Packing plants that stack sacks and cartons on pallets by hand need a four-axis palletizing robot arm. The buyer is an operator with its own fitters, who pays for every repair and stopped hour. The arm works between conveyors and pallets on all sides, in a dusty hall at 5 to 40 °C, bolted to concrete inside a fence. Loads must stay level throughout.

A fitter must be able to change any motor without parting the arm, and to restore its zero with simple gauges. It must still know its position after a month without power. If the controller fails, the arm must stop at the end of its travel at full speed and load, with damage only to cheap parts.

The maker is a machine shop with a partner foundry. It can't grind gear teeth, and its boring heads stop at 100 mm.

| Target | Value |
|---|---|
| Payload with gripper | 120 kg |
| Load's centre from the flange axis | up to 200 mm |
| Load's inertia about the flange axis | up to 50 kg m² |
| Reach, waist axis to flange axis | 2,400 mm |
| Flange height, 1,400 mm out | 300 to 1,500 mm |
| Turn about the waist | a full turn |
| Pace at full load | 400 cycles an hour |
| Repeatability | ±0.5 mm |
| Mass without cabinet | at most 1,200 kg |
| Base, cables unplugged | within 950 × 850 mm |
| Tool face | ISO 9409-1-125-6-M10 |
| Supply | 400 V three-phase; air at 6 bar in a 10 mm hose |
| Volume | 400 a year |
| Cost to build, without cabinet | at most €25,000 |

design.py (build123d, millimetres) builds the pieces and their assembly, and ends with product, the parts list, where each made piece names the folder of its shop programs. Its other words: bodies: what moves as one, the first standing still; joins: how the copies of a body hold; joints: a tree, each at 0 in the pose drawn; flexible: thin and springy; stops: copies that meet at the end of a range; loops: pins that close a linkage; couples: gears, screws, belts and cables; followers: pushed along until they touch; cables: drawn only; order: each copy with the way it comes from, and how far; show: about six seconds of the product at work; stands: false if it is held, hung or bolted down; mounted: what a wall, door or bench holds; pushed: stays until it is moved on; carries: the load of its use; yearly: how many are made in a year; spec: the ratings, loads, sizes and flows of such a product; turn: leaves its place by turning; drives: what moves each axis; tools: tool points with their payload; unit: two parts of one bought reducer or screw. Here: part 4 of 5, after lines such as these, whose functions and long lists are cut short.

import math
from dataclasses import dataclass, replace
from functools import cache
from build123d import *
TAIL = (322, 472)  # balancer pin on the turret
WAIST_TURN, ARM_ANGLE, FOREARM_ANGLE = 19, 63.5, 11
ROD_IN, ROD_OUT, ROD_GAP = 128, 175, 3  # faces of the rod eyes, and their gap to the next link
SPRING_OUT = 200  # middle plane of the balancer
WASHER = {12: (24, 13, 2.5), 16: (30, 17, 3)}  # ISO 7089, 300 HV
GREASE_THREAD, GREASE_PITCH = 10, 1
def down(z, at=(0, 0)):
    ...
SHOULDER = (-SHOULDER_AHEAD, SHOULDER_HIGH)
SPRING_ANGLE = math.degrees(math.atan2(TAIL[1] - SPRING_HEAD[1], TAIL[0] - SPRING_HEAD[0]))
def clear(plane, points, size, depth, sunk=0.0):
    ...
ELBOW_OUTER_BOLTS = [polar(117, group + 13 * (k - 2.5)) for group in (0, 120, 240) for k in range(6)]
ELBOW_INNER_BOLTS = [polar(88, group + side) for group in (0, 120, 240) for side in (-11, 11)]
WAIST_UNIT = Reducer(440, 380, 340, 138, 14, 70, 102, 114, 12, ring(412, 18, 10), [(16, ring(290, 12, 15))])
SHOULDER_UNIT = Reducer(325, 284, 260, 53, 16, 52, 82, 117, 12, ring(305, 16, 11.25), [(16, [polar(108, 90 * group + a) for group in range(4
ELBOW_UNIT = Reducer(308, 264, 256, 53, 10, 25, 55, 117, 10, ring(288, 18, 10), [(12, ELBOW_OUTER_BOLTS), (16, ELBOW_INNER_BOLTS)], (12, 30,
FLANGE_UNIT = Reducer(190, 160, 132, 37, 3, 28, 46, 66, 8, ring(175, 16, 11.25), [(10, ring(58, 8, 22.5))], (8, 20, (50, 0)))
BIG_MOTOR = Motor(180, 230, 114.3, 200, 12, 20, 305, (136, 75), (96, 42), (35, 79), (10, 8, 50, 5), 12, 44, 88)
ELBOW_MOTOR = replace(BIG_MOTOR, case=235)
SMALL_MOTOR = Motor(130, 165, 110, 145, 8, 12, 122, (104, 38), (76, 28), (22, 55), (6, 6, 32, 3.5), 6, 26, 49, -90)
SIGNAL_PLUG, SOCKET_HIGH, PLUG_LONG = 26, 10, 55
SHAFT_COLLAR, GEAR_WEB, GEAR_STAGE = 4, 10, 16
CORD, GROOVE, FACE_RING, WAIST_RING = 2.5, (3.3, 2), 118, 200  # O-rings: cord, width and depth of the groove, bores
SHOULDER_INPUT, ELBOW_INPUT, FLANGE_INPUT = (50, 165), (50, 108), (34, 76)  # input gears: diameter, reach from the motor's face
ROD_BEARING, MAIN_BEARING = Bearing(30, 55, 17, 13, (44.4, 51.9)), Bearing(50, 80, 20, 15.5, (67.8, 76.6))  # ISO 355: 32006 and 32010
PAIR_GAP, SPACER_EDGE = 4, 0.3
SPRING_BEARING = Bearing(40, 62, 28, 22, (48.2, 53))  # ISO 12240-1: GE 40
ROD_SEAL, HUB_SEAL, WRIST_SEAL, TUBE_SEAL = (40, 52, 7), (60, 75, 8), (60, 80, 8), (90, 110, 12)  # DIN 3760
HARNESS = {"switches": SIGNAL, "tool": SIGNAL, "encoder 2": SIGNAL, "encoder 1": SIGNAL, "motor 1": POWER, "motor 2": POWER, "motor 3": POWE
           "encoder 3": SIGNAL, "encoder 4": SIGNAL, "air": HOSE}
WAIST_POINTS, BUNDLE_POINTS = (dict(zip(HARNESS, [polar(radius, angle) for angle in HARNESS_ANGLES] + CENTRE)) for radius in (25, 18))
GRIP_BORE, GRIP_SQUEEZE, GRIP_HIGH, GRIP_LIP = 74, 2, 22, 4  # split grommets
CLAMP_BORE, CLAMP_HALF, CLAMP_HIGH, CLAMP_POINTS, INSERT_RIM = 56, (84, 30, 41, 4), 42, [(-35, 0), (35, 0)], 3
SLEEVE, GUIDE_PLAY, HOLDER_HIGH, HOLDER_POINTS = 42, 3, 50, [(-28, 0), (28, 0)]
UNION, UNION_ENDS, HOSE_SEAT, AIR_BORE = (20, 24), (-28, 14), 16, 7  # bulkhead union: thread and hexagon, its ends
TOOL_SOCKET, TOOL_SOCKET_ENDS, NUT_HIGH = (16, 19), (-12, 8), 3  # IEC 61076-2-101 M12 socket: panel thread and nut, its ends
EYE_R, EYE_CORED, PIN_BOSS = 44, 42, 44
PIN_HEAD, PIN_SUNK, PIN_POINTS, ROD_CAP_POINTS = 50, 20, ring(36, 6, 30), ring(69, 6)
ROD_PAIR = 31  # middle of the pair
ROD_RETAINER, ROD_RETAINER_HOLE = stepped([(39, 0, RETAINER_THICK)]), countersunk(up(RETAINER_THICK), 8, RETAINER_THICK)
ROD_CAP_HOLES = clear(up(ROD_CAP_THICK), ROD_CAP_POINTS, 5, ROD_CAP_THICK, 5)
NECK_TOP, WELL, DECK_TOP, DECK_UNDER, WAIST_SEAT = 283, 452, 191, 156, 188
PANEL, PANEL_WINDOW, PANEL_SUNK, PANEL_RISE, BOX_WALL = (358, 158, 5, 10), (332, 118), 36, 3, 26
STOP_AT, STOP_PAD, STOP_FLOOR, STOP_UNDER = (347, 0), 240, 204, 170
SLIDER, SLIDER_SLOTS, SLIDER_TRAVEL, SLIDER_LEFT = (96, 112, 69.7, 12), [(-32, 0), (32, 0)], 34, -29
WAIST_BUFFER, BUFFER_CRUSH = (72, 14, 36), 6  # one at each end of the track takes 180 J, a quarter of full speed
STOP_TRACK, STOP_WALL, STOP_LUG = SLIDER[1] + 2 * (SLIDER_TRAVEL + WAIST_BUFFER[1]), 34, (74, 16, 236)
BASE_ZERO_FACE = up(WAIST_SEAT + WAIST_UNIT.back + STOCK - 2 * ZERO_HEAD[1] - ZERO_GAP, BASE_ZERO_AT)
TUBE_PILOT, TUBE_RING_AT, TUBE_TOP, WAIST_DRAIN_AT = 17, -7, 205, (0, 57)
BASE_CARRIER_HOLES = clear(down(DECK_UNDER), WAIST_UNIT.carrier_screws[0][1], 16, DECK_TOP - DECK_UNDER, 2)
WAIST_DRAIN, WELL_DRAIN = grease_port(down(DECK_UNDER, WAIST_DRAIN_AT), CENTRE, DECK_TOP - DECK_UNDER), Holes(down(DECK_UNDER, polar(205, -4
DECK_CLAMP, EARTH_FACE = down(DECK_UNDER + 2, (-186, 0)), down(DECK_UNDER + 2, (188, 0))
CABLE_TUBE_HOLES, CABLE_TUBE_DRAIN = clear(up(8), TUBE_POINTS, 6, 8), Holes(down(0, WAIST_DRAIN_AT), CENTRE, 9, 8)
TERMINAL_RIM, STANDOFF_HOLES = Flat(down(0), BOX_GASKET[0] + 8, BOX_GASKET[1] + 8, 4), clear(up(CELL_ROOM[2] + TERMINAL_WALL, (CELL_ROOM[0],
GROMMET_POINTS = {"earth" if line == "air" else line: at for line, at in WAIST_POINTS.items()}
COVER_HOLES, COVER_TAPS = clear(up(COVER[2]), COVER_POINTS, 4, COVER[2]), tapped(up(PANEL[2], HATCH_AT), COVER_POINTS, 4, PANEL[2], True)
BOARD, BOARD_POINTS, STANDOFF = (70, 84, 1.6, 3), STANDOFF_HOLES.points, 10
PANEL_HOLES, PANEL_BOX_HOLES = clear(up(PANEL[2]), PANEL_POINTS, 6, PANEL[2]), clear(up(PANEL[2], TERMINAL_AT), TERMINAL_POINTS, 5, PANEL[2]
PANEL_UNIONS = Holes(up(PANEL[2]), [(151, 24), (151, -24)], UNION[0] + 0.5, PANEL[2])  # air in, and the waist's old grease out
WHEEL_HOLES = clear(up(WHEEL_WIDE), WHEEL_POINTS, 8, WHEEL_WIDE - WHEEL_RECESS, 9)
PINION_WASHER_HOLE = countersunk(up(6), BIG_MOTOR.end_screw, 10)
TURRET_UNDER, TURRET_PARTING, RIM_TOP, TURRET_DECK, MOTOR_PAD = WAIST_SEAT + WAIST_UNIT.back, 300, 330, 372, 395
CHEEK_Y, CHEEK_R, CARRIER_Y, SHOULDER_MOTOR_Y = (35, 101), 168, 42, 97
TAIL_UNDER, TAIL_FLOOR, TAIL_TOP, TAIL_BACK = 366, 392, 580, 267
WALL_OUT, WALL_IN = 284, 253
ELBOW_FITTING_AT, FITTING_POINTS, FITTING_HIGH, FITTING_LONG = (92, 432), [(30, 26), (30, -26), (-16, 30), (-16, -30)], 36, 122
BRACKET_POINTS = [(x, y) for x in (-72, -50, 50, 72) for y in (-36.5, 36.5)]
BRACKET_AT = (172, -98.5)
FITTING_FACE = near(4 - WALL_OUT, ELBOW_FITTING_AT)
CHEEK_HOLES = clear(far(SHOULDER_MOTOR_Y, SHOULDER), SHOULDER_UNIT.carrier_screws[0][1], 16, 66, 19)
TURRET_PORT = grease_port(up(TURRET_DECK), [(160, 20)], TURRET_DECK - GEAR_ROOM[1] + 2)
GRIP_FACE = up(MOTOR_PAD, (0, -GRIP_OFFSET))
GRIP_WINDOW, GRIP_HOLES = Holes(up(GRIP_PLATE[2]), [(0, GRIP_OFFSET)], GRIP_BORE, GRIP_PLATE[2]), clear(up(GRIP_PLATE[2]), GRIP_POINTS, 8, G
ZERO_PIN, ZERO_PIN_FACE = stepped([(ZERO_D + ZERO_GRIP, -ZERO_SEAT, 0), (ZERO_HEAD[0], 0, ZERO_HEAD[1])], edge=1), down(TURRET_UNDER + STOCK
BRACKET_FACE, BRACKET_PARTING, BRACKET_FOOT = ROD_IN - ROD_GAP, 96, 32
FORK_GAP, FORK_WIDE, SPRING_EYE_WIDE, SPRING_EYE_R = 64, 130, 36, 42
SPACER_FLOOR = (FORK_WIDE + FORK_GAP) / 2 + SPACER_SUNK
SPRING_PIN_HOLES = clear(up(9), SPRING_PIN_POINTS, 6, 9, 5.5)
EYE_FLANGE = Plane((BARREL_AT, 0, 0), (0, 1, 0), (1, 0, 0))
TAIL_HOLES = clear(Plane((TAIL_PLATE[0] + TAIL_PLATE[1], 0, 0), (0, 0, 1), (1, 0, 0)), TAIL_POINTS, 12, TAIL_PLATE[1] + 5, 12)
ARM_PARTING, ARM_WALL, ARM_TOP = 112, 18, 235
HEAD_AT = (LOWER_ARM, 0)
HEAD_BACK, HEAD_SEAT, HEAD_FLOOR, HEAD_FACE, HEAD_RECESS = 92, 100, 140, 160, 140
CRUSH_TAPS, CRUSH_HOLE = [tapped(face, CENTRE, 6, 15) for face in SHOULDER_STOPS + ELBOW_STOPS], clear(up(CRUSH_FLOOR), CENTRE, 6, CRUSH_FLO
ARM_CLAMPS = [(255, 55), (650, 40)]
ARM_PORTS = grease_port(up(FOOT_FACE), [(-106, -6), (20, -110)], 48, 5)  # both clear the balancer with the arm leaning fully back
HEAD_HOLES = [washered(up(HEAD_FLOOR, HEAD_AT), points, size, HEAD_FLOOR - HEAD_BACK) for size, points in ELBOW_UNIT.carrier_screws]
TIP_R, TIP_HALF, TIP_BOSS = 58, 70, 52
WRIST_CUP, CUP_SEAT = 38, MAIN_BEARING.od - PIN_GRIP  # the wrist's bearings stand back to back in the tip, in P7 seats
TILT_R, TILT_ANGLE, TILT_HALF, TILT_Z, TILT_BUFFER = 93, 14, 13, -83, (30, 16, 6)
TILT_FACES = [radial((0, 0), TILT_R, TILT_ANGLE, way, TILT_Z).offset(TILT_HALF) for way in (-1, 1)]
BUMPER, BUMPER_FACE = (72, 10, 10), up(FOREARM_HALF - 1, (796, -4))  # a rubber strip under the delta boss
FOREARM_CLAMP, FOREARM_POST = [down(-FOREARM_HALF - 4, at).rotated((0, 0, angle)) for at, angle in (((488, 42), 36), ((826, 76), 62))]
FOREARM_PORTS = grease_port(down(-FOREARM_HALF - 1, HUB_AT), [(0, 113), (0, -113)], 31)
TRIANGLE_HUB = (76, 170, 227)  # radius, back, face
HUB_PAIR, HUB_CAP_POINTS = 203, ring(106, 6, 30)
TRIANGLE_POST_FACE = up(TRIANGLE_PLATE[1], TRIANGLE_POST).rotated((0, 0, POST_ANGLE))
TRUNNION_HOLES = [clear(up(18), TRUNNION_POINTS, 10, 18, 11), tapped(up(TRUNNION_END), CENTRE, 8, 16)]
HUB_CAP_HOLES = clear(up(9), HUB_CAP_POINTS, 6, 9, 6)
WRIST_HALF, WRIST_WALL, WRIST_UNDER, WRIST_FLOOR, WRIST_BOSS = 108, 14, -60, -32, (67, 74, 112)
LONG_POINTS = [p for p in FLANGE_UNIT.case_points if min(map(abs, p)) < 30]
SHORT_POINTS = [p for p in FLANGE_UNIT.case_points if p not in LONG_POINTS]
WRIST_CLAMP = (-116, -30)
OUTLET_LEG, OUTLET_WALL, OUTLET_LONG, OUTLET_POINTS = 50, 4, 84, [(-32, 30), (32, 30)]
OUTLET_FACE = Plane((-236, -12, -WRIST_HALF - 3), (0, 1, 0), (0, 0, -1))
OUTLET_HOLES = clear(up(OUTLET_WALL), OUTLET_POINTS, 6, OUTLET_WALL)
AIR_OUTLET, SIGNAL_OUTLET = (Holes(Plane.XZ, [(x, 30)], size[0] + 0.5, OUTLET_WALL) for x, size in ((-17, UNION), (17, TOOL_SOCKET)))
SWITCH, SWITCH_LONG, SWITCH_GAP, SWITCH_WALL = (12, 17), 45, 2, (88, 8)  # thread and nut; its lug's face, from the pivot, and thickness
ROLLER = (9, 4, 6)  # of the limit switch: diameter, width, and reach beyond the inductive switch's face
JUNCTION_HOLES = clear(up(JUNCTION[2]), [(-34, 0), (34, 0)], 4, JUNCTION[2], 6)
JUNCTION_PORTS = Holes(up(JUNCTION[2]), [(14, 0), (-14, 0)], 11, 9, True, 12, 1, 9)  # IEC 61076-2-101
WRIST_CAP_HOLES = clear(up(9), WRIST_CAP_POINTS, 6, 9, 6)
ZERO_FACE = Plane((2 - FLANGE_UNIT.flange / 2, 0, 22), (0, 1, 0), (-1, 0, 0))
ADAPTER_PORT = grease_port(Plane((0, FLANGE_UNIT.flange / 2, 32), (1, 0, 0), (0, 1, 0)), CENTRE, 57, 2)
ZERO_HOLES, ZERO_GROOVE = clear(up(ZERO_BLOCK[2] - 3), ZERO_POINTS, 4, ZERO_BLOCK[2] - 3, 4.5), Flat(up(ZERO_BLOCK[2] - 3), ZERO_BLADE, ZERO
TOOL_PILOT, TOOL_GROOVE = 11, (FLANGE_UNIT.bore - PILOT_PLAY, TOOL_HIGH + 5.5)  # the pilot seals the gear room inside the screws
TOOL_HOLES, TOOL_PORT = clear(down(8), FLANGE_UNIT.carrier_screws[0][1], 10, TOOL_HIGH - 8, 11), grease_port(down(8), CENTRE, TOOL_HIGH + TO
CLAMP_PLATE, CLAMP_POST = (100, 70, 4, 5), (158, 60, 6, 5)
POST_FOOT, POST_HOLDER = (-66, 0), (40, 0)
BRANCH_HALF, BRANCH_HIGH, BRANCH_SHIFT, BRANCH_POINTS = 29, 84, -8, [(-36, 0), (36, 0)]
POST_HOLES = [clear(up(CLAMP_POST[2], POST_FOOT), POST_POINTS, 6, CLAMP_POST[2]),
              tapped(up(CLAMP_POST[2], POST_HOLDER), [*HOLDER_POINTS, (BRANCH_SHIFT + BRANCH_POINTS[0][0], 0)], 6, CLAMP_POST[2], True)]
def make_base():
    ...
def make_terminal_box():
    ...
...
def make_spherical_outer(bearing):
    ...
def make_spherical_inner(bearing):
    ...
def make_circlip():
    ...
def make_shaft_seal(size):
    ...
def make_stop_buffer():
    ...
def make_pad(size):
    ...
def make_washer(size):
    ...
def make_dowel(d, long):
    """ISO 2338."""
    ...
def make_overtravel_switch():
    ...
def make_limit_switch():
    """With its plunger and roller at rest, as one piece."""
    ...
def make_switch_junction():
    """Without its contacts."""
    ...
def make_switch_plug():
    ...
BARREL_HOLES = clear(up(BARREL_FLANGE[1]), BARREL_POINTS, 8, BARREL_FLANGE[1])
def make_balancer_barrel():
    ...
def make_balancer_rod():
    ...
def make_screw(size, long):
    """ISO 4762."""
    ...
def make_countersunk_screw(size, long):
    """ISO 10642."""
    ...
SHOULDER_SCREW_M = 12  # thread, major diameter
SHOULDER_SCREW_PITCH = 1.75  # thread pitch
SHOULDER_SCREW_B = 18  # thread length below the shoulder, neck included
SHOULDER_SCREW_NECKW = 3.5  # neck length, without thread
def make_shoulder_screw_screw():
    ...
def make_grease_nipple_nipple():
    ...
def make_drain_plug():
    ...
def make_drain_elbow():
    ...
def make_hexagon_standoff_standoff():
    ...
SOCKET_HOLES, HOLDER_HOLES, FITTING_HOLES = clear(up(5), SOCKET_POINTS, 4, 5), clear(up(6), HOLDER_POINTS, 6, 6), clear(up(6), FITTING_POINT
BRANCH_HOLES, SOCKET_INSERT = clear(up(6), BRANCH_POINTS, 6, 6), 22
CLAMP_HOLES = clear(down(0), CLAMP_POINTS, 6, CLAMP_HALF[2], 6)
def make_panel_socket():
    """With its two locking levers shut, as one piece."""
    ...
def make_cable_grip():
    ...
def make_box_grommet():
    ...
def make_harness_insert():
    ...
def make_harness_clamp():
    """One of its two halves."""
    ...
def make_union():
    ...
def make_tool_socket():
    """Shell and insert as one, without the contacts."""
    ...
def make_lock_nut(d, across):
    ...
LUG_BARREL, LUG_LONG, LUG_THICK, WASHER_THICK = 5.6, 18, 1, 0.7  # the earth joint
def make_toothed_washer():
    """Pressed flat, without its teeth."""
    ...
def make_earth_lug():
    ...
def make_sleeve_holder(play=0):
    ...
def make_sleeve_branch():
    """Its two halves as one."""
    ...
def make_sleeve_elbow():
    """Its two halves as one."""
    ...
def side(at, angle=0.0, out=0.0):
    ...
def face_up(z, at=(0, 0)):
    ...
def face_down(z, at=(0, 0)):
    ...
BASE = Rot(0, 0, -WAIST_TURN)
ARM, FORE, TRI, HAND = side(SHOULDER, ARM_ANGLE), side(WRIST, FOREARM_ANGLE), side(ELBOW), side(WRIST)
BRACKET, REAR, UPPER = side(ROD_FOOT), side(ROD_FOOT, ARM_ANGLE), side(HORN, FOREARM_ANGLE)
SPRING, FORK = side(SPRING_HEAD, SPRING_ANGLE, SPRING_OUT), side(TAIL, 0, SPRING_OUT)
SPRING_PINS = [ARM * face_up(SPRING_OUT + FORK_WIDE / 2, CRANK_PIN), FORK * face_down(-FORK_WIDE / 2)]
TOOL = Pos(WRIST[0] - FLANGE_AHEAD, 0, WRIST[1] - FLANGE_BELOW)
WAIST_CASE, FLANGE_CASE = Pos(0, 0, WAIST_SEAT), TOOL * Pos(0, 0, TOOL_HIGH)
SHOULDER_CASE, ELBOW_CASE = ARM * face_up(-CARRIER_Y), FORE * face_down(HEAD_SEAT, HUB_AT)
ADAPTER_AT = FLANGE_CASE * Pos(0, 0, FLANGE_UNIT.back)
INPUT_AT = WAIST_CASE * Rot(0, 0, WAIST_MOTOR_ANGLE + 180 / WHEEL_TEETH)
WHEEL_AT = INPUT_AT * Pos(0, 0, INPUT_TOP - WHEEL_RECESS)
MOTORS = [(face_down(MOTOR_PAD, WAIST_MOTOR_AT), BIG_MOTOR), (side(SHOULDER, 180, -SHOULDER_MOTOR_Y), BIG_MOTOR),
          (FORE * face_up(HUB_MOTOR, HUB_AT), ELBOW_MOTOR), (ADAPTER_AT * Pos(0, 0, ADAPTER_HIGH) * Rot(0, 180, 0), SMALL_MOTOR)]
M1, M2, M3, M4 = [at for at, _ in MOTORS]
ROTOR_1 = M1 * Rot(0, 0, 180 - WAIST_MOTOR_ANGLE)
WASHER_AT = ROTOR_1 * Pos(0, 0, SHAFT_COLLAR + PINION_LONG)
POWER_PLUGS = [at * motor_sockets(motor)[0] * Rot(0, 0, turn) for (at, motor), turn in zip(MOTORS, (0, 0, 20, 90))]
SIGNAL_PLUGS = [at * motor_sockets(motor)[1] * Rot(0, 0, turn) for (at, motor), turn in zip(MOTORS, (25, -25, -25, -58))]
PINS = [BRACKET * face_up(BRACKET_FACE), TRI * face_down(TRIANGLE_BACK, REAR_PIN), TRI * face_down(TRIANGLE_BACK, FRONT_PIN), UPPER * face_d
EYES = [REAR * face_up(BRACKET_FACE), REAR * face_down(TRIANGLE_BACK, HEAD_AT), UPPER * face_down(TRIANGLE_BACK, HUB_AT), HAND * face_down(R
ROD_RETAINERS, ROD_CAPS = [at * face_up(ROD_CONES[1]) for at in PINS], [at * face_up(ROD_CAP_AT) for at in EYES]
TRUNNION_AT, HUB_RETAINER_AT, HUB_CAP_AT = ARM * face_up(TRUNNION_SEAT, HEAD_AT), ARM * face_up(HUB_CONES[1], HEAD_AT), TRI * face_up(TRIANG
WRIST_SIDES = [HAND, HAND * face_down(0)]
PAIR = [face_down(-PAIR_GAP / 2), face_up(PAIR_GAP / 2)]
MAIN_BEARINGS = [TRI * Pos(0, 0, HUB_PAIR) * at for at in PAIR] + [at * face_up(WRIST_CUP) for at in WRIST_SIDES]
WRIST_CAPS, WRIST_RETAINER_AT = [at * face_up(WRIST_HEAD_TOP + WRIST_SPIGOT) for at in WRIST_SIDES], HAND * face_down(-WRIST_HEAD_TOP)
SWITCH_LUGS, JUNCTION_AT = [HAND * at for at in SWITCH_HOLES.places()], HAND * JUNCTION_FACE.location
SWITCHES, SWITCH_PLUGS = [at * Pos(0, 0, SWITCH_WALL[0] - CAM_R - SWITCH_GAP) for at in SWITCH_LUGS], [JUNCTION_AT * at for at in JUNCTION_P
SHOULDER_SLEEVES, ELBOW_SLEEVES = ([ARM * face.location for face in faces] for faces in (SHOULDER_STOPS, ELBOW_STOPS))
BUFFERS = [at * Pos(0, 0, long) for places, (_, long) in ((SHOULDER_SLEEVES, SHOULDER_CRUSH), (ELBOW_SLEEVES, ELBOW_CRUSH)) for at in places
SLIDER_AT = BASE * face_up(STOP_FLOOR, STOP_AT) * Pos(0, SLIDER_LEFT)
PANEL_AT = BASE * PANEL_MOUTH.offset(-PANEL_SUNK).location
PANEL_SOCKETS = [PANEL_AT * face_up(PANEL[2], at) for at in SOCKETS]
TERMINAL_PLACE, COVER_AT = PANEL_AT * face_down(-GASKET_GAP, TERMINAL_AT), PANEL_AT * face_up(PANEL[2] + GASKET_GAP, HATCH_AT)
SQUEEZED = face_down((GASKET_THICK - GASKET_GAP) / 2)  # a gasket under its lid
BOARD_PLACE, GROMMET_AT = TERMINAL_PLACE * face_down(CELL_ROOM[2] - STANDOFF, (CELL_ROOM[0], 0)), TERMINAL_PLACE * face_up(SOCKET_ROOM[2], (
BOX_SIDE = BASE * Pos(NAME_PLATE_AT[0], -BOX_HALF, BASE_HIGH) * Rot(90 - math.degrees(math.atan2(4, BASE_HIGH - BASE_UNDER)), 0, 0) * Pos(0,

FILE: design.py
PLATES = [*[ARM * face_up(ARM_TOP, at) for at in ARM_CLAMPS], FORE * FOREARM_CLAMP.location]
POSTS = [at * Pos(-POST_FOOT[0], 0) for at in (TRI * TRIANGLE_POST_FACE.location, FORE * FOREARM_POST.location)]
PLATE_HOLDERS, POST_HOLDERS = [at * face_up(CLAMP_PLATE[2]) for at in PLATES], [at * face_up(CLAMP_POST[2], POST_HOLDER) for at in POSTS]
BRANCH_AT, DRAIN_ELBOW_AT = POST_HOLDERS[1] * Pos(BRANCH_SHIFT, 0), BASE * WAIST_DRAIN.places()[0]
WRIST_HOLDER, DECK_HOLDER = HAND * face_down(-WRIST_HALF - 3, WRIST_CLAMP), BASE * DECK_CLAMP.location
CLAMP_HALVES, INSERT_AT = [DECK_HOLDER, DECK_HOLDER * face_down(2 * CLAMP_HIGH)], BASE * Pos(DECK_CLAMP.offset(CLAMP_HIGH).origin) * Rot(0, 0, 90)
OUTLET, EARTH_AT = HAND * OUTLET_FACE.location, BASE * EARTH_FACE.location
UNIONS, DRAIN_UNION = [PANEL_AT * PANEL_UNIONS.places()[0], OUTLET * AIR_OUTLET.places()[0]], PANEL_AT * PANEL_UNIONS.places()[1]
TOOL_SOCKET_AT = OUTLET * SIGNAL_OUTLET.places()[0]
PORTS = [[TURRET_PORT.places()[0], DRAIN_UNION * Pos(0, 0, UNION_ENDS[1])], [ARM * at for at in ARM_PORTS.places()[::-1]], [FORE * at for at in FOREARM_PORTS.places()], [ADAPTER_AT * ADAPTER_PORT.places()[0], TOOL * TOOL_PORT.places()[0]]]


def each(places, piece):
    return [at * piece for at in places]


def pilot_ring(place, unit):
    return place * Pos(0, 0, pilot_ring_at(unit)) * make_o_ring(unit.body - 2 * GROOVE[1])


def dowel(place, unit):
    d, long, at = unit.dowel
    return place * Pos(*at, -long / 2) * make_dowel(d, long)


def screws(places, holes, size, long, make=make_screw):
    return [at * hole * make(size, long) for at in places for hole in holes.places()]


if __name__ == "__main__":
    assembly = Compound(children=[
        BASE * make_base(),  # Base-1
        BOX_SIDE * make_name_plate(),  # Name plate-1
        BASE * WAIST_CASE * make_cable_tube(),  # Cable tube-1
        *screws([BASE * WAIST_CASE], CABLE_TUBE_HOLES, 6, 20),  # Tube screw
        WAIST_CASE * Pos(0, 0, TUBE_RING_AT) * make_o_ring(TUBE_SEAL[0] - 2 * GROOVE[1]),  # Tube O-ring-1
        EARTH_AT * make_earth_lug(),  # Earth lug-1
        EARTH_AT * Pos(0, 0, LUG_THICK) * make_toothed_washer(),  # Toothed washer-1
        EARTH_AT * Pos(0, 0, LUG_THICK + WASHER_THICK) * make_screw(6, 10),  # Earth screw-1
        SLIDER_AT * make_stop_slider(),  # Stop slider-1
        SLIDER_AT * Pos(0, 0, 1) * make_stop_pin(),  # Stop pin-1
        *each([SLIDER_AT * Pos(x, -SLIDER_LEFT) for x, _ in SLIDER_SLOTS], make_shoulder_screw_screw()),  # Slider screw
        *each([BASE * face_up(STOP_FLOOR, STOP_AT) * Pos(0, end * (STOP_TRACK - WAIST_BUFFER[1]) / 2) for end in (-1, 1)], make_pad(WAIST_BUFFER)),  # Waist buffer
        BASE * BASE_ZERO_FACE.location * make_zero_pin(),  # Base zero pin-1
        DRAIN_ELBOW_AT * make_drain_elbow(),  # Drain elbow-1
        DRAIN_UNION * make_union(),  # Drain union-1
        PANEL_AT * make_connector_panel(),  # Connector panel-1
        *screws([PANEL_AT], PANEL_HOLES, 6, 16),  # Panel screw
        *each(PANEL_SOCKETS[:2], make_panel_socket()),  # Power socket
        PANEL_SOCKETS[2] * make_panel_socket(),  # Signal socket-1
        *screws(PANEL_SOCKETS, SOCKET_HOLES, 4, 10),  # Socket screw
        TERMINAL_PLACE * make_terminal_box(),  # Terminal box-1
        TERMINAL_PLACE * SQUEEZED * make_box_gasket(),  # Box gasket-1
        *screws([PANEL_AT], PANEL_BOX_HOLES, 5, 16),  # Box screw
        GROMMET_AT * make_box_grommet(),  # Box grommet-1
        COVER_AT * make_battery_cover(),  # Battery cover-1
        COVER_AT * SQUEEZED * make_cover_gasket(),  # Cover gasket-1
        *screws([COVER_AT], COVER_HOLES, 4, 8),  # Cover screw
        BOARD_PLACE * make_battery_board(),  # Battery board-1
        *each([BOARD_PLACE * face_down(0, at) for at in BOARD_POINTS], make_hexagon_standoff_standoff()),  # Standoff
        *screws([TERMINAL_PLACE], STANDOFF_HOLES, 3, 12),  # Standoff screw
        *each([BOARD_PLACE * face_up(BOARD[2], at) for at in BOARD_POINTS], make_screw(3, 6)),  # Board screw

        BASE * WAIST_CASE * make_reducer_carrier(WAIST_UNIT),  # Waist reducer carrier-1
        WAIST_CASE * make_reducer_case(WAIST_UNIT),  # Waist reducer case-1
        INPUT_AT * make_input_sleeve(),  # Waist reducer input-1
        *screws([BASE], BASE_CARRIER_HOLES, 16, 55),  # Waist carrier screw
        *screws([WAIST_CASE], case_holes(WAIST_UNIT), 12, 55),  # Waist case screw
        WHEEL_AT * make_centre_gear(),  # Centre gear-1
        *screws([WHEEL_AT], WHEEL_HOLES, 8, 25),  # Centre gear screw
        ROTOR_1 * Pos(0, 0, SHAFT_COLLAR) * make_waist_pinion(),  # Waist pinion-1
        WASHER_AT * make_pinion_washer(),  # Pinion washer-1
        *screws([WASHER_AT], PINION_WASHER_HOLE, 12, 35, make_countersunk_screw),  # Pinion screw
        Location() * make_turret(),  # Turret-1
        ZERO_PIN_FACE.location * make_zero_pin(),  # Zero pin-1
        face_down(MOTOR_PAD - 1) * make_shaft_seal(TUBE_SEAL),  # Tube seal-1
        GRIP_FACE.location * make_grip_plate(),  # Grip plate-1
        *screws([GRIP_FACE.location], GRIP_HOLES, 8, 20),  # Grip plate screw
        face_up(MOTOR_PAD) * make_cable_grip(),  # Cable grip-1

        *each([M1, M2], make_motor_case(BIG_MOTOR)),  # Main motor case
        *each([M1, M2], make_motor_stator(BIG_MOTOR)),  # Main motor stator
        *each([ROTOR_1, M2], make_motor_rotor(BIG_MOTOR)),  # Main motor rotor
        *each([at * Pos(0, 0, -BIG_MOTOR.case) for at in (M1, M2)], make_motor_brake(BIG_MOTOR)),  # Main motor brake
        *each([at * encoder_place(BIG_MOTOR) for at in (M1, M2)], make_motor_encoder(BIG_MOTOR)),  # Main motor encoder
        M3 * make_motor_case(ELBOW_MOTOR),  # Elbow motor case-1
        M3 * make_motor_stator(ELBOW_MOTOR),  # Elbow motor stator-1
        M3 * make_motor_rotor(ELBOW_MOTOR),  # Elbow motor rotor-1
        M3 * Pos(0, 0, -ELBOW_MOTOR.case) * make_motor_brake(ELBOW_MOTOR),  # Elbow motor brake-1
        M3 * encoder_place(ELBOW_MOTOR) * make_motor_encoder(ELBOW_MOTOR),  # Elbow motor encoder-1
        M4 * make_motor_case(SMALL_MOTOR),  # Flange motor case-1
        M4 * make_motor_stator(SMALL_MOTOR),  # Flange motor stator-1
        M4 * make_motor_rotor(SMALL_MOTOR),  # Flange motor rotor-1
        M4 * Pos(0, 0, -SMALL_MOTOR.case) * make_motor_brake(SMALL_MOTOR),  # Flange motor brake-1
        M4 * encoder_place(SMALL_MOTOR) * make_motor_encoder(SMALL_MOTOR),  # Flange motor encoder-1
        *screws([M1, M2, M3], motor_holes(BIG_MOTOR), 12, 40),  # Motor screw
        *screws([M4], motor_holes(SMALL_MOTOR), 8, 25),  # Flange motor screw
        *each([at * key_place(BIG_MOTOR).location for at in (ROTOR_1, M2, M3)], make_key(BIG_MOTOR)),  # Motor key
        M4 * key_place(SMALL_MOTOR).location * make_key(SMALL_MOTOR),  # Flange motor key-1
        *each(POWER_PLUGS[:3], make_angle_plug(BIG_MOTOR.plug)),  # Power plug
        POWER_PLUGS[3] * make_angle_plug(SMALL_MOTOR.plug),  # Flange power plug-1
        *each(SIGNAL_PLUGS, make_angle_plug(SIGNAL_PLUG)),  # Encoder plug

        side(SHOULDER, 0, -CARRIER_Y) * make_reducer_carrier(SHOULDER_UNIT),  # Shoulder reducer carrier-1
        SHOULDER_CASE * make_reducer_case(SHOULDER_UNIT),  # Shoulder reducer case-1
        M2 * make_input_gear(BIG_MOTOR, SHOULDER_INPUT),  # Shoulder reducer input-1
        *each([at * Pos(0, 0, BIG_MOTOR.shaft[1] + GEAR_WEB) for at in (M2, M3)], make_screw(12, 30)),  # Input screw
        *screws([Location()], CHEEK_HOLES, 16, 60),  # Shoulder carrier screw
        *screws([SHOULDER_CASE], case_holes(SHOULDER_UNIT), 12, 55),  # Shoulder case screw
        ARM * make_lower_arm(),  # Lower arm-1
        *each(SHOULDER_SLEEVES, make_shoulder_crush_sleeve()),  # Shoulder crush sleeve
        *each(ELBOW_SLEEVES, make_elbow_crush_sleeve()),  # Elbow crush sleeve
        *screws(SHOULDER_SLEEVES + ELBOW_SLEEVES, CRUSH_HOLE, 6, 16),  # Crush sleeve screw
        *each(BUFFERS, make_stop_buffer()),  # Stop buffer

        SPRING * make_balancer_eye(),  # Balancer eye-1
        *each([SPRING, FORK], make_spherical_outer(SPRING_BEARING)),  # Balancer bearing outer ring
        *each([SPRING, FORK], make_spherical_inner(SPRING_BEARING)),  # Balancer bearing inner ring
        *each([at * Pos(0, 0, SPRING_BEARING.cup / 2) for at in (SPRING, FORK)], make_circlip()),  # Balancer circlip
        *each([at * Pos(0, 0, -SPACER_FLOOR) for at in SPRING_PINS], make_balancer_spacer()),  # Balancer spacer
        SPRING * EYE_FLANGE.location * make_balancer_barrel(),  # Balancer barrel-1
        side(TAIL, SPRING_ANGLE, SPRING_OUT) * make_balancer_rod(),  # Balancer rod-1
        *screws([SPRING * EYE_FLANGE.location], BARREL_HOLES, 8, 30),  # Barrel screw
        FORK * make_balancer_bracket(),  # Balancer bracket-1
        *screws([FORK], TAIL_HOLES, 12, 35),  # Tail screw
        *each(SPRING_PINS, make_balancer_pin()),  # Balancer pin
        *screws(SPRING_PINS, SPRING_PIN_HOLES, 6, 16),  # Balancer pin screw

        ARM * face_down(HEAD_SEAT, HEAD_AT) * make_reducer_carrier(ELBOW_UNIT),  # Elbow reducer carrier-1
        ELBOW_CASE * make_reducer_case(ELBOW_UNIT),  # Elbow reducer case-1
        M3 * make_input_gear(ELBOW_MOTOR, ELBOW_INPUT),  # Elbow reducer input-1
        dowel(ARM * face_down(HEAD_SEAT, HEAD_AT), ELBOW_UNIT),  # Elbow dowel-1
        *each([ARM * at for at in HEAD_HOLES[0].places()], make_washer(12)),  # Elbow outer washer
        *each([ARM * at for at in HEAD_HOLES[1].places()], make_washer(16)),  # Elbow inner washer
        *screws([ARM * Pos(0, 0, WASHER[12][2])], HEAD_HOLES[0], 12, 45),  # Elbow outer screw
        *screws([ARM * Pos(0, 0, WASHER[16][2])], HEAD_HOLES[1], 16, 45),  # Elbow inner screw
        *screws([ELBOW_CASE], case_holes(ELBOW_UNIT), 10, 50),  # Elbow case screw
        FORE * make_forearm(),  # Forearm-1

        FORE * BUMPER_FACE.location * Pos(0, 1) * make_pad(BUMPER),  # Forearm bumper-1
        *each([FORE * face.location for face in TILT_FACES], make_pad(TILT_BUFFER)),  # Wrist buffer

        TRUNNION_AT * make_trunnion(),  # Trunnion-1
        *screws([TRUNNION_AT], TRUNNION_HOLES[0], 10, 25),  # Trunnion screw
        TRI * make_triangle(),  # Triangle-1
        TRI * face_up(TRIANGLE_HUB[1] + 1) * make_shaft_seal(HUB_SEAL),  # Hub seal-1
        *each(MAIN_BEARINGS, make_bearing_cup(MAIN_BEARING)),  # Main bearing outer ring
        *each(MAIN_BEARINGS, make_bearing_cone(MAIN_BEARING)),  # Main bearing inner ring
        TRI * face_up(HUB_PAIR - PAIR_GAP / 2) * make_hub_cone_spacer(),  # Hub cone spacer-1
        TRI * face_up(HUB_PAIR - PAIR_GAP / 2) * make_hub_cup_spacer(),  # Hub cup spacer-1
        *each([HUB_RETAINER_AT, WRIST_RETAINER_AT], make_hub_retainer()),  # Hub retainer
        HUB_CAP_AT * make_hub_cap(),  # Hub cap-1
        *screws([HUB_CAP_AT], HUB_CAP_HOLES, 6, 16),  # Hub cap screw

        BRACKET * make_rod_bracket(),  # Rod bracket-1
        *each([face_up(TAIL_TOP + BRACKET_FOOT, BRACKET_AT) * Pos(*at) for at in BRACKET_POINTS], make_screw(10, 50)),  # Bracket screw
        REAR * make_rear_rod(),  # Rear rod-1
        UPPER * make_upper_rod(),  # Upper rod-1
        *each(PINS, make_rod_pin()),  # Rod pin
        *screws(PINS, clear(down(-PIN_BOSS), PIN_POINTS, 6, 0, 6.5), 6, 30),  # Rod pin screw
        *each([at * face_up(ROD_GAP + 1) for at in EYES], make_shaft_seal(ROD_SEAL)),  # Rod seal
        *each([at * Pos(0, 0, ROD_PAIR) * half for at in EYES for half in PAIR], make_bearing_cup(ROD_BEARING)),  # Rod bearing outer ring
        *each([at * Pos(0, 0, ROD_PAIR) * half for at in PINS for half in PAIR], make_bearing_cone(ROD_BEARING)),  # Rod bearing inner ring
        *each([at * face_up(ROD_PAIR - PAIR_GAP / 2) for at in PINS], make_rod_cone_spacer()),  # Rod cone spacer
        *each([at * face_up(ROD_PAIR - PAIR_GAP / 2) for at in EYES], make_rod_cup_spacer()),  # Rod cup spacer
        *each(ROD_RETAINERS, make_rod_retainer()),  # Rod retainer
        *screws(ROD_RETAINERS + [HUB_RETAINER_AT, WRIST_RETAINER_AT], ROD_RETAINER_HOLE, 8, 20, make_countersunk_screw),  # Retainer screw
        *each(ROD_CAPS, make_rod_cap()),  # Rod cap
        *screws(ROD_CAPS, ROD_CAP_HOLES, 5, 16),  # Rod cap screw

        HAND * make_wrist_housing(),  # Wrist housing-1
        HAND * make_wrist_shaft(),  # Wrist shaft-1
        WRIST_SIDES[1] * make_wrist_sleeve(),  # Wrist sleeve-1
        HAND * face_up(-WRIST_CUP) * make_wrist_spacer(),  # Wrist spacer-1
        *each([at * face_down(TIP_HALF - 1) for at in WRIST_SIDES], make_shaft_seal(WRIST_SEAL)),  # Wrist seal
        SWITCHES[0] * make_overtravel_switch(),  # Overtravel switch-1
        SWITCHES[1] * make_limit_switch(),  # Limit switch-1
        *each(SWITCH_LUGS + [at * face_down(-SWITCH_WALL[1]) for at in SWITCH_LUGS], make_lock_nut(*SWITCH)),  # Switch nut
        JUNCTION_AT * make_switch_junction(),  # Switch junction-1
        *screws([JUNCTION_AT], JUNCTION_HOLES, 4, 20),  # Junction screw
        *each(SWITCH_PLUGS, make_switch_plug()),  # Switch plug
        *each(WRIST_CAPS, make_wrist_cap()),  # Wrist cap
        *screws(WRIST_CAPS, WRIST_CAP_HOLES, 6, 16),  # Wrist cap screw
        ADAPTER_AT * make_wrist_adapter(),  # Wrist adapter-1
        ADAPTER_AT * ZERO_FACE.location * make_zero_block(),  # Zero block-1
        *screws([ADAPTER_AT * ZERO_FACE.location], ZERO_HOLES, 4, 12),  # Zero block screw
        FLANGE_CASE * make_reducer_carrier(FLANGE_UNIT),  # Flange reducer carrier-1
        FLANGE_CASE * make_reducer_case(FLANGE_UNIT),  # Flange reducer case-1
        M4 * make_input_gear(SMALL_MOTOR, FLANGE_INPUT),  # Flange reducer input-1
        M4 * Pos(0, 0, SMALL_MOTOR.shaft[1] + GEAR_WEB) * make_screw(6, 20),  # Flange input screw-1
        *screws([FLANGE_CASE], replace(case_holes(FLANGE_UNIT), points=SHORT_POINTS), 8, 30),  # Flange case screw
        *screws([FLANGE_CASE], replace(case_holes(FLANGE_UNIT), points=LONG_POINTS), 8, 80),  # Adapter screw
        TOOL * make_tool_flange(),  # Tool flange-1
        dowel(FLANGE_CASE, FLANGE_UNIT),  # Flange dowel-1
        *screws([TOOL], TOOL_HOLES, 10, 35),  # Tool flange screw

        *each([at * Pos(0, 0, CORD / 2 - GROOVE[1]) for at in (M1, M2, M3, M4)], make_o_ring(FACE_RING)),  # Motor O-ring
        *each([at * Pos(0, 0, GROOVE[1] - CORD / 2) for at in (SHOULDER_CASE, ELBOW_CASE)], make_o_ring(FACE_RING)),  # Carrier O-ring
        TOOL * Pos(0, 0, TOOL_GROOVE[1]) * make_o_ring(FLANGE_UNIT.bore - 2 * GROOVE[1]),  # Pilot O-ring-1
        WAIST_CASE * Pos(0, 0, GROOVE[1] - CORD / 2) * make_o_ring(WAIST_RING),  # Deck O-ring-1
        pilot_ring(WAIST_CASE, WAIST_UNIT),  # Waist O-ring-1
        pilot_ring(SHOULDER_CASE, SHOULDER_UNIT),  # Shoulder O-ring-1
        pilot_ring(ELBOW_CASE, ELBOW_UNIT),  # Elbow O-ring-1
        pilot_ring(FLANGE_CASE, FLANGE_UNIT),  # Flange O-ring-1
        *each([fill for fill, _ in PORTS], make_grease_nipple_nipple()),  # Grease nipple
        *each([drain for _, drain in PORTS], make_drain_plug()),  # Drain plug
        FITTING_FACE.location * make_sleeve_elbow(),  # Sleeve elbow-1
        *screws([FITTING_FACE.location], FITTING_HOLES, 6, 16),  # Sleeve elbow screw
        *each(PLATES, make_clamp_plate()),  # Clamp plate
        *each(POSTS, make_clamp_post()),  # Clamp post
        *screws(POSTS, POST_HOLES[0], 6, 16),  # Post screw
        *each(PLATE_HOLDERS, make_sleeve_holder(GUIDE_PLAY)),  # Sleeve guide
        *each([POST_HOLDERS[0], WRIST_HOLDER], make_sleeve_holder()),  # Sleeve holder
        *screws(PLATE_HOLDERS, HOLDER_HOLES, 6, 20),  # Plate holder screw
        BRANCH_AT * make_sleeve_branch(),  # Sleeve branch-1
        *[*screws(POST_HOLDERS[:1], HOLDER_HOLES, 6, 12), *screws([BRANCH_AT], BRANCH_HOLES, 6, 12)],  # Post holder screw
        *screws([WRIST_HOLDER], HOLDER_HOLES, 6, 16),  # Wrist holder screw
        *each(CLAMP_HALVES, make_harness_clamp()),  # Harness clamp
        INSERT_AT * Plane.YZ.location * make_harness_insert(),  # Harness insert-1
        *screws(CLAMP_HALVES[1:], CLAMP_HOLES, 6, 90),  # Deck holder screw
        OUTLET * make_outlet_bracket(),  # Outlet bracket-1
        *screws([OUTLET], OUTLET_HOLES, 6, 16),  # Outlet screw
        *each(UNIONS, make_union()),  # Air union
        *each([at * face_down(-wall) * Rot(0, 0, 30) for at, wall in zip([*UNIONS, DRAIN_UNION], (PANEL[2], OUTLET_WALL, PANEL[2]))], make_lock_nut(*UNION)),  # Union nut
        TOOL_SOCKET_AT * make_tool_socket(),  # Tool socket-1
        TOOL_SOCKET_AT * make_lock_nut(*TOOL_SOCKET),  # Tool socket nut-1
    ])


# ================================================================ Product
YELLOW, DARK, BLACK, STEEL = "#f5bd05 paint", "#1d2129 paint", "black paint", "blackened steel"
UP, DOWN, OUT, IN, AHEAD, BEHIND = (0, 0, 1), (0, 0, -1), (0, -1, 0), (0, 1, 0), (-1, 0, 0), (1, 0, 0)
# The foundry treats the A356 castings to T6 and stress relieves the iron ones
MADE = {
    "Base": ("cast iron", DARK), "Turret": ("ductile iron", YELLOW), "Lower arm": ("aluminium A356", YELLOW), "Forearm": ("aluminium A356", YELLOW),
    "Wrist housing": ("aluminium A356", YELLOW), "Triangle": ("ductile iron", YELLOW), "Rear rod": ("ductile iron", YELLOW), "Upper rod": ("ductile iron", YELLOW),
    "Rod bracket": ("ductile iron", YELLOW), "Balancer bracket": ("ductile iron", YELLOW), "Balancer eye": ("ductile iron", YELLOW),
    "Balancer pin": ("alloy steel 42CrMo4", STEEL), "Rod pin": ("alloy steel 42CrMo4", "bright steel"), "Trunnion": ("alloy steel 42CrMo4", YELLOW),
    "Wrist shaft": ("alloy steel 42CrMo4", "ground steel"), "Centre gear": ("alloy steel 42CrMo4", "bright steel"), "Waist pinion": ("alloy steel 42CrMo4", "bright steel"),
    "Cable tube": ("steel C45", STEEL), "Pinion washer": ("steel C45", STEEL), "Rod retainer": ("steel C45", STEEL), "Hub retainer": ("steel C45", STEEL),
    "Wrist spacer": ("steel C45", "ground steel"), "Rod cap": ("aluminium 6061-T6", YELLOW), "Hub cap": ("aluminium 6061-T6", YELLOW), "Wrist cap": ("aluminium 6061-T6", YELLOW),
    "Wrist adapter": ("aluminium 7075-T6", YELLOW), "Tool flange": ("steel C45", STEEL), "Stop slider": ("alloy steel 42CrMo4", STEEL),
    "Shoulder crush sleeve": ("aluminium 6063-T6", "aluminium"), "Zero block": ("steel C45", STEEL), "Connector panel": ("mild steel S235", DARK), "Clamp plate": ("mild steel S235", BLACK),
    "Clamp post": ("mild steel S235", BLACK), "Name plate": ("aluminium 5052-H32", "aluminium"), "Zero pin": ("steel C45", YELLOW), "Battery board": ("FR4", "green plastic"),
    "Stop pin": ("alloy steel 42CrMo4", STEEL), "Grip plate": ("mild steel S235", BLACK), "Outlet bracket": ("mild steel S235", BLACK), "Elbow crush sleeve": ("aluminium 6063-T6", "aluminium"),
    "Balancer spacer": ("steel C45", STEEL), "Wrist sleeve": ("alloy steel 42CrMo4", "ground steel"), "Terminal box": ("aluminium A356", "aluminium"), "Battery cover": ("mild steel S235", DARK),
    **{f"{pivot} {part} spacer": ("steel C45", "ground steel") for pivot in ("Rod", "Hub") for part in ("cone", "cup")},
    "Box gasket": ("rubber", "black rubber"), "Cover gasket": ("rubber", "black rubber")}
# Size, number of copies, and whether the heads are painted over. All are class 12.9, set with medium thread locker to the torque that the metal under the head bears.
SCREWS = {
    "Tube screw": ("M6x20", 4), "Panel screw": ("M6x16", 6), "Socket screw": ("M4x10", 12), "Standoff screw": ("M3x12", 4), "Board screw": ("M3x6", 4),
    "Waist carrier screw": ("M16x55", 12), "Waist case screw": ("M12x55", 18), "Centre gear screw": ("M8x25", 6), "Motor screw": ("M12x40", 12),
    "Flange motor screw": ("M8x25", 4), "Input screw": ("M12x30", 2), "Shoulder carrier screw": ("M16x60", 16), "Shoulder case screw": ("M12x55", 16),
    "Barrel screw": ("M8x30", 6), "Tail screw": ("M12x35", 4, YELLOW), "Balancer pin screw": ("M6x16", 12),
    "Elbow outer screw": ("M12x45", 18, YELLOW), "Elbow inner screw": ("M16x45", 6, YELLOW), "Elbow case screw": ("M10x50", 18, YELLOW), "Trunnion screw": ("M10x25", 6),
    "Hub cap screw": ("M6x16", 6, YELLOW), "Bracket screw": ("M10x50", 8), "Rod pin screw": ("M6x30", 24, YELLOW), "Rod cap screw": ("M5x16", 24, YELLOW),
    "Wrist cap screw": ("M6x16", 12, YELLOW), "Zero block screw": ("M4x12", 2), "Flange input screw": ("M6x20", 1), "Flange case screw": ("M8x30", 8, YELLOW),
    "Adapter screw": ("M8x80", 8, YELLOW), "Tool flange screw": ("M10x35", 8), "Sleeve elbow screw": ("M6x16", 4), "Post screw": ("M6x16", 4),
    "Plate holder screw": ("M6x20", 6), "Post holder screw": ("M6x12", 4), "Wrist holder screw": ("M6x16", 2), "Deck holder screw": ("M6x90", 2),
    "Earth screw": ("M6x10", 1), "Grip plate screw": ("M8x20", 2), "Outlet screw": ("M6x16", 2), "Box screw": ("M5x16", 6), "Cover screw": ("M4x8", 4),
    "Crush sleeve screw": ("M6x16", 4), "Junction screw": ("M4x20", 2)}
MOTOR_PARTS, REDUCER_PARTS = ("case", "stator", "brake", "encoder", "rotor"), ("case", "carrier", "input")


def bought(name, grams, finish="bright steel", material="steel", threads=()):
    return {"bought": name, "grams": round(grams, 1), "finish": finish, "material": material, **({"threads": threads} if threads else {})}


def thread(male, d, pitch, z0, z1):
    return [{"male": male, "d": d, "pitch": pitch, "from": [0, 0, z0], "to": [0, 0, z1]}]


def motor_pieces(prefix, motor, rating, grams):
    name = f"AC servo motor {motor.square} frame, 400 V, {rating}, with shaft seal, thermal protector, 24 V brake and 17-bit absolute encoder"
    return {f"{prefix} motor case": bought(name, 0.26 * grams, BLACK, "aluminium", socket_thread(motor_sockets(motor)[0], motor.plug)),
            f"{prefix} motor stator": bought(name, 0.34 * grams, "copper"),
            f"{prefix} motor rotor": bought(name, 0.24 * grams, threads=shaft_tap(motor).threads()),
            f"{prefix} motor brake": bought(name, 0.14 * grams, BLACK),
            f"{prefix} motor encoder": bought(name, 0.02 * grams, BLACK, "aluminium", socket_thread(encoder_socket(motor), SIGNAL_PLUG))}


def reducer_pieces(prefix, unit, name, grams, finish, input_threads=()):
    return {f"{prefix} reducer case": bought(name, 0.33 * grams, finish), f"{prefix} reducer input": bought(name, 0.03 * grams, threads=input_threads),
            f"{prefix} reducer carrier": bought(name, 0.64 * grams, finish, threads=[t for holes in carrier_taps(unit) for t in holes.threads()]),
            f"{prefix} O-ring": {"bought": f"ORING {unit.body - 2 * GROOVE[1]}x{CORD}"}}


def all_of(name):
    return [f"{name}-{k + 1}" for k in range(SCREWS[name][1])]


def batch(name, size, number):
    """The numberth lot of that many copies."""
    return [f"{name}-{size * (number - 1) + k + 1}" for k in range(size)]


def one(*names, number=1):
    return [f"{name}-{number}" for name in names]


def way(place, axis=UP):
    return list((place * Pos(axis)).position - place.position)


def put(copies, source, travel=80):
    return {"put": [copies] if isinstance(copies, str) else copies, "from": source, "travel": travel}


def group(name, first, *steps):
    return {"group": name, "steps": [{"put": [first] if isinstance(first, str) else first}, *steps]}


def hinge(name, on, moves, at, axis=OUT, **more):
    return {"name": name, "type": "hinge", "on": on, "moves": moves, "at": list(at.position), "axis": axis, **more}


# Each axis: motor, its number, key, power plug, flange screws, and what sits on its shaft
DRIVE_PARTS = [("Main", 1, "Motor key-1", "Power plug-1", batch("Motor screw", 4, 1), one("Waist pinion", "Pinion washer", "Pinion screw")),
               ("Main", 2, "Motor key-2", "Power plug-2", batch("Motor screw", 4, 2), one("Shoulder reducer input", "Input screw")),
               ("Elbow", 1, "Motor key-3", "Power plug-3", batch("Motor screw", 4, 3), ["Elbow reducer input-1", "Input screw-2"]),
               ("Flange", 1, "Flange motor key-1", "Flange power plug-1", all_of("Flange motor screw"), one("Flange reducer input", "Flange input screw"))]


def motor_copies(axis):
    prefix, number = DRIVE_PARTS[axis - 1][:2]
    return [f"{prefix} motor {part}-{number}" for part in MOTOR_PARTS]


def motor_body(axis):
    _, _, _, plug, bolts, _ = DRIVE_PARTS[axis - 1]
    return motor_copies(axis)[:-1] + [plug, f"Encoder plug-{axis}", f"Motor O-ring-{axis}"] + bolts


def rotor_body(axis):
    _, _, key, _, _, gear = DRIVE_PARTS[axis - 1]
    return [motor_copies(axis)[-1], key, *gear]


def motor_steps(axis):
    (_, _, key, plug, bolts, gear), at = DRIVE_PARTS[axis - 1], MOTORS[axis - 1][0]
    return [group(f"motor {axis}", motor_copies(axis), put(f"Motor O-ring-{axis}", way(at), 90), put(key, way(ROTOR_1 if axis == 1 else at, BEHIND), 30), *[put(copy, way(at), 130) for copy in gear]),
            put(f"@motor {axis}", way(at, DOWN), 360), put(bolts, way(at, DOWN), 60), put(plug, way(at, AHEAD), 20), put(f"Encoder plug-{axis}", way(SIGNAL_PLUGS[axis - 1]), 12)]


def sealed(prefix, number, back, *dowels):
    """A reducer with its two O-rings, and its dowel if it has one."""
    return group(f"{prefix} reducer", one(f"{prefix} reducer case", f"{prefix} reducer carrier"), put(f"{prefix} O-ring-1", back), put([f"Carrier O-ring-{number}", *dowels], [-v for v in back]))


def pin_side(k):
    return one("Rod pin", "Rod cone spacer", "Rod retainer", "Retainer screw", number=k) + batch("Rod bearing inner ring", 2, k) + batch("Rod pin screw", 6, k)


def eye_side(k):
    return one("Rod seal", "Rod cup spacer", "Rod cap", number=k) + batch("Rod bearing outer ring", 2, k) + batch("Rod cap screw", 6, k)


def rings(name, number):
    return one(f"{name} bearing outer ring", f"{name} bearing inner ring", number=number)


def pivot_steps(k):
    cap, back = way(EYES[k - 1]), way(EYES[k - 1], DOWN)
    return [put(f"Rod seal-{k}", back, 20), put(rings("Rod", 2 * k - 1), cap, 50), put(one("Rod cone spacer", "Rod cup spacer", number=k), cap, 40), put(rings("Rod", 2 * k), cap, 40),
            put(f"Rod pin-{k}", back, 60), put(f"Rod retainer-{k}", cap, 20), put(f"Retainer screw-{k}", cap, 30), put(f"Rod cap-{k}", cap, 20), put(batch("Rod cap screw", 6, k), cap, 20)]


def plate_clamp(k):
    return [f"Clamp plate-{k}", f"Sleeve guide-{k}", batch("Plate holder screw", 2, k)]


def post_clamp(k):
    return [f"Clamp post-{k}", batch("Post screw", 2, k), ("Sleeve holder-1", "Sleeve branch-1")[k - 1], batch("Post holder screw", 2, k)]


def spread(*lots):
    return [copy for lot in lots for copy in ([lot] if isinstance(lot, str) else spread(*lot))]


def via(body, place, point, heading):
    return [body, list((place * Pos(point)).position), list(Vector(way(place, heading)).normalized())]


def held(body, holder, sense=1):
    return [via(body, holder, (sense * x, 0, HOLDER_HIGH), (sense, 0, 0)) for x in (-22, 22)]


def plugged(body, plug, d):
    return [via(body, plug * plug_outlet(d), (0, 0, 0), DOWN)]


def socket_pin(number, pin, heading=DOWN):
    return via("base", PANEL_SOCKETS[number], (*pin, -SOCKET_INSERT), heading)


def from_socket(line, number, pin):
    """From a socket's rear, out through the terminal box's grommet."""
    return [socket_pin(number, pin), *[via("base", GROMMET_AT, (*GROMMET_POINTS[line], z), UP) for z in (0, GRIP_HIGH)]]


# The harness lies in a coil under the deck, long enough to draw the panel out.
BASE_COIL = [BASE * Pos(x, y, z) * Rot(0, 0, heading) * Rot(twist, 0, 0) for x, y, z, heading, twist in
             ((70, -115, 80, 183, 120), (-90, -122, 95, 180, 60), *[(DECK_CLAMP.origin.X, y, DECK_CLAMP.origin.Z - CLAMP_HIGH, 90, 0) for y in (-22, 22)],
              (-70, 145, 90, 0, 0), (80, 145, 70, 0, 0), (150, 75, 60, -90, 0), (80, 5, 60, -178, 0))]
SLEEVE_WAY = [*[via("turret", FITTING_FACE.location, (x, 0, FITTING_HIGH), AHEAD) for x in (-36, -FITTING_LONG)],
              ["turret", [-142, -365, 432], [-1, -0.4, 0]], ["turret", [-290, -385, 592], [0, 0.25, 1]],
              *held("lower arm", PLATE_HOLDERS[0]), *held("lower arm", PLATE_HOLDERS[1]),
              via("triangle", TRI, (-113, -49, 355), (-0.15, 1, 0.1)), via("triangle", TRI, (-236, 170, 320), (-0.15, 1, -0.5)), *held("triangle", POST_HOLDERS[0]),
              via("triangle", TRI, (-166, 462, 110), (0.12, 0.05, -1)), via("triangle", TRI, (-110, 480, -255), (0.12, -0.08, -1)),
              via("forearm", FORE, (956, 318, -426), (-0.44, -1, 0)), *[via("forearm", BRANCH_AT, (0, 0, BRANCH_HIGH + z), DOWN) for z in (76, -8)]]
WRIST_WAY = [*[via("forearm", BRANCH_AT, (x - BRANCH_HALF, 0, HOLDER_HIGH), AHEAD) for x in (6, -2)],
             via("forearm", FORE, (735, 64, -135), AHEAD), via("forearm", FORE, (590, 80, -134), (-1, 0.05, 0)), *held("forearm", PLATE_HOLDERS[2], -1),
             via("forearm", FORE, (356, -66, -165), (-1, -0.85, -0.35)), via("forearm", FORE, (197, -154, -215), (-1, 0, 0)), *held("wrist", WRIST_HOLDER, -1)]


def harness(line, start, *runs):
    """From the panel, round the coil and up the cable tube, then on along its runs."""
    at = WAIST_POINTS[line]
    tube = [["base", [*at, DECK_UNDER], UP], ["turret", [*at, MOTOR_PAD - 10], UP], ["turret", [*at, MOTOR_PAD + GRIP_HIGH], UP]]
    return cable(HARNESS[line], JACKET, from_socket(line, *start) if line in GROMMET_POINTS else [start],
                 [via("base", place, (0, *BUNDLE_POINTS[line]), BEHIND) for place in BASE_COIL], tube, *runs)


def to_sleeve(dx, dz):
    """Under the balancer, to the elbow fitting."""
    x, z = ELBOW_FITTING_AT[0] + dx, ELBOW_FITTING_AT[1] + dz
    return [["turret", [16 + dx, -78, 466 + dz], [0.3, -1, 0]], ["turret", [52 + dx, -180, 420 + dz], [0.5, -1, 0]], ["turret", [x, 3 - WALL_IN, z], OUT], ["turret", [x, -WALL_OUT - 26, z], OUT]]


def cable(d, finish, *runs):
    return {"d": d, "finish": finish, "through": [point for run in runs for point in run]}


SLIDER_RANGE = [-SLIDER_TRAVEL - SLIDER_LEFT, SLIDER_TRAVEL - SLIDER_LEFT]
LEAN, ELBOW_ANGLE = ARM_ANGLE - 90, ARM_ANGLE - FOREARM_ANGLE
JACKET = "black rubber"
ELBOW_WASHERS = batch("Elbow outer washer", len(ELBOW_OUTER_BOLTS), 1) + batch("Elbow inner washer", len(ELBOW_INNER_BOLTS), 1)
CRUSH_SLEEVES = batch("Shoulder crush sleeve", 2, 1) + batch("Elbow crush sleeve", 2, 1)
PAST_SPACER = [0, -(SPRING_EYE_WIDE - SPRING_BEARING.width) / 2 - 0.5, 0]
BEHIND_PANEL, BEFORE_PANEL = way(PANEL_AT, DOWN), way(PANEL_AT)

product = {
    "name": "Four-axis palletizing robot, 120 kg, 2400 mm",
    "yearly": 400,
    "pieces": {
        **{name: {"folder": name.lower().replace(" ", "_"), "material": material, "finish": finish} for name, (material, finish) in MADE.items()},
        **{name: {"bought": f"ISO4762 {size}", "finish": (*paint, STEEL)[0]} for name, (size, _, *paint) in SCREWS.items()},
        "Base zero pin": {"folder": "zero_pin", "material": MADE["Zero pin"][0], "finish": DARK},
        **{f"Elbow {row} washer": {"bought": f"ISO7089 M{size}", "finish": YELLOW} for row, size in (("outer", 12), ("inner", 16))},
        **{f"{name} dowel": {"bought": "ISO2338 {}x{}".format(*unit.dowel)} for name, unit in (("Elbow", ELBOW_UNIT), ("Flange", FLANGE_UNIT))},
        "Pinion screw": {"bought": "ISO10642 M12x35"},
        "Retainer screw": {"bought": "ISO10642 M8x20"},
        "Slider screw": bought("shoulder screw 16 x 70, M12, ISO 7379, 12.9", 157, STEEL, "alloy steel 12.9",
                               thread(True, SHOULDER_SCREW_M, SHOULDER_SCREW_PITCH, -SHOULDER_SCREW_NECKW, -SHOULDER_SCREW_B)),
        **motor_pieces("Main", BIG_MOTOR, "5.5 kW, 35 N m", 36000),
        **motor_pieces("Elbow", ELBOW_MOTOR, "4.4 kW, 28 N m", 28000),
        **motor_pieces("Flange", SMALL_MOTOR, "2 kW, 9.5 N m", 8000),
        **reducer_pieces("Waist", WAIST_UNIT, "hollow cycloidal reducer, size 320C, 35.6 : 1, 3136 N m", 79500, STEEL, INPUT_TAPS.threads()),
        **reducer_pieces("Shoulder", SHOULDER_UNIT, "cycloidal reducer, size 500N, 171 : 1, 4900 N m", 57000, YELLOW),
        **reducer_pieces("Elbow", ELBOW_UNIT, "cycloidal reducer, size 380N, 162 : 1, 3724 N m", 44000, YELLOW),
        **reducer_pieces("Flange", FLANGE_UNIT, "cycloidal reducer, size 40E, 57 : 1, 412 N m", 9300, YELLOW),
        **{f"{name} O-ring": {"bought": f"ORING {bore}x{CORD}"} for name, bore in (("Motor", FACE_RING), ("Carrier", FACE_RING), ("Deck", WAIST_RING),
                                                                                  ("Tube", TUBE_SEAL[0] - 2 * GROOVE[1]), ("Pilot", FLANGE_UNIT.bore - 2 * GROOVE[1]))},
        "Motor key": bought("parallel key DIN6885 A 10 x 8 x 50, steel C45", 30),
        "Flange motor key": bought("parallel key DIN6885 A 6 x 6 x 32, steel C45", 8.7),
        **{f"{name} bearing {part} ring": bought(f"taper roller bearing {size}", share * grams, "ground steel", "bearing steel 100Cr6")
           for name, size, grams in (("Rod", "32006, 30 x 55 x 17", 170), ("Main", "32010, 50 x 80 x 20", 370)) for part, share in (("outer", 0.35), ("inner", 0.65))},
        **{name: bought("rotary shaft seal {} x {} x {}, type A, nbr".format(*size), grams, "black rubber", "rubber")
           for name, size, grams in (("Rod seal", ROD_SEAL, 13), ("Hub seal", HUB_SEAL, 28), ("Wrist seal", WRIST_SEAL, 38), ("Tube seal", TUBE_SEAL, 83))},
        "Balancer barrel": bought("nitrogen gas spring 40/94, stroke 116, 20000 N, with charging valve", 11000, BLACK),
        "Balancer rod": bought("nitrogen gas spring 40/94, stroke 116, 20000 N, with charging valve", 4500, STEEL),
        **{f"Balancer bearing {part} ring": bought("spherical plain bearing GE 40 UK-2RS, 40 x 62 x 28, PTFE fabric, sealed, 277 kN", 160, "ground steel", "bearing steel 100Cr6") for part in ("outer", "inner")},
        "Balancer circlip": {**bought("internal circlip DIN 472, 62 x 2", 11.2, STEEL, "spring steel"), "flexible": True},
        "Waist buffer": bought("polyurethane buffer pad 72 x 14 x 36, 90 Shore A", 44, "black rubber", "rubber"),
        "Forearm bumper": bought("rubber bumper strip 72 x 10 x 10, NBR, 70 Shore A", 9, "black rubber", "rubber"),
        "Overtravel switch": bought("inductive safety switch M12x1 x 45, 24 V, two outputs, 4 mm on all metals, with lead", 45, "nickel", "brass", thread(True, SWITCH[0], 1, -SWITCH_LONG, 0)),
        "Limit switch": bought("roller plunger limit switch M12x1, travel 5, two positively opening contacts, 24 V, 1 A, with lead", 45, "nickel", "brass", thread(True, SWITCH[0], 1, -SWITCH_LONG, -ROLLER[2])),
        "Switch junction": bought("passive junction box, two M12 sockets of 4 poles, moulded-on lead of 8 cores, 30 V, 2 A, IP67", 70, "black plastic", "PA6", JUNCTION_PORTS.threads()),
        "Switch plug": bought("keyed M12 plug, A-coded, 4 poles, 30 V, 4 A", 14, "black plastic", "brass", thread(True, JUNCTION_PORTS.thread, 1, 0, 1 - JUNCTION_PORTS.depth)),
        "Wrist buffer": bought("polyurethane buffer pad 30 x 16 x 6, 95 Shore A", 3.5, "black rubber", "rubber"),
        "Switch nut": bought("hex lock nut M12x1, 17 across flats, 3 high", 3.5, "nickel", "brass", thread(False, SWITCH[0], 1, 0, NUT_HIGH)),
        "Drain elbow": bought("push-in swivel elbow M10x1, 10 mm tube", 35, "nickel", "brass", thread(True, GREASE_THREAD, GREASE_PITCH, 0, -8)),
        "Drain union": bought("push-in bulkhead fitting M20x1.5, 10 mm tube to M10x1 female", 60, "nickel", "brass",
                              thread(True, UNION[0], 1.5, UNION_ENDS[0] + 6, 0) + thread(False, GREASE_THREAD, GREASE_PITCH, UNION_ENDS[1], UNION_ENDS[1] - 11)),
        "Stop buffer": bought("polyurethane push-in buffer 34 x 2, for a 25 mm hole, 95 Shore A", 5, "black rubber", "rubber"),
        "Grease nipple": bought("grease nipple M10x1, DIN 71412 A, straight", 6.1, "zinc steel", threads=thread(True, 10, 1, -5.5, 0)),
        "Drain plug": bought("screw plug DIN908 M10x1, steel, hexagon socket 5, with sealing ring", 7.3, "zinc steel", threads=thread(True, 10, 1, 0, -8)),
        "Standoff": bought("hexagon standoff M3 x 10, female-female, 5.5 across flats, brass", 1.8, "brass", "brass", thread(False, 3, 0.5, 0, 5) + thread(False, 3, 0.5, 10, 5)),
        "Power socket": bought("heavy-duty bulkhead connector, size 16B, two end levers, modular, 6 x 70 A + 12 x 10 A + PE, 690 V, with coding pins", 330, "grey paint", "aluminium"),
        "Signal socket": bought("heavy-duty bulkhead connector, size 16B, two end levers, 40 x 10 A + PE, 250 V", 300, "grey paint", "aluminium"),
        "Power plug": bought("keyed angle plug M40, 8 poles, 70 A, 630 V", 320, "black plastic", "zinc", thread(True, BIG_MOTOR.plug - 8, 1, 0, 2 - SOCKET_HIGH)),
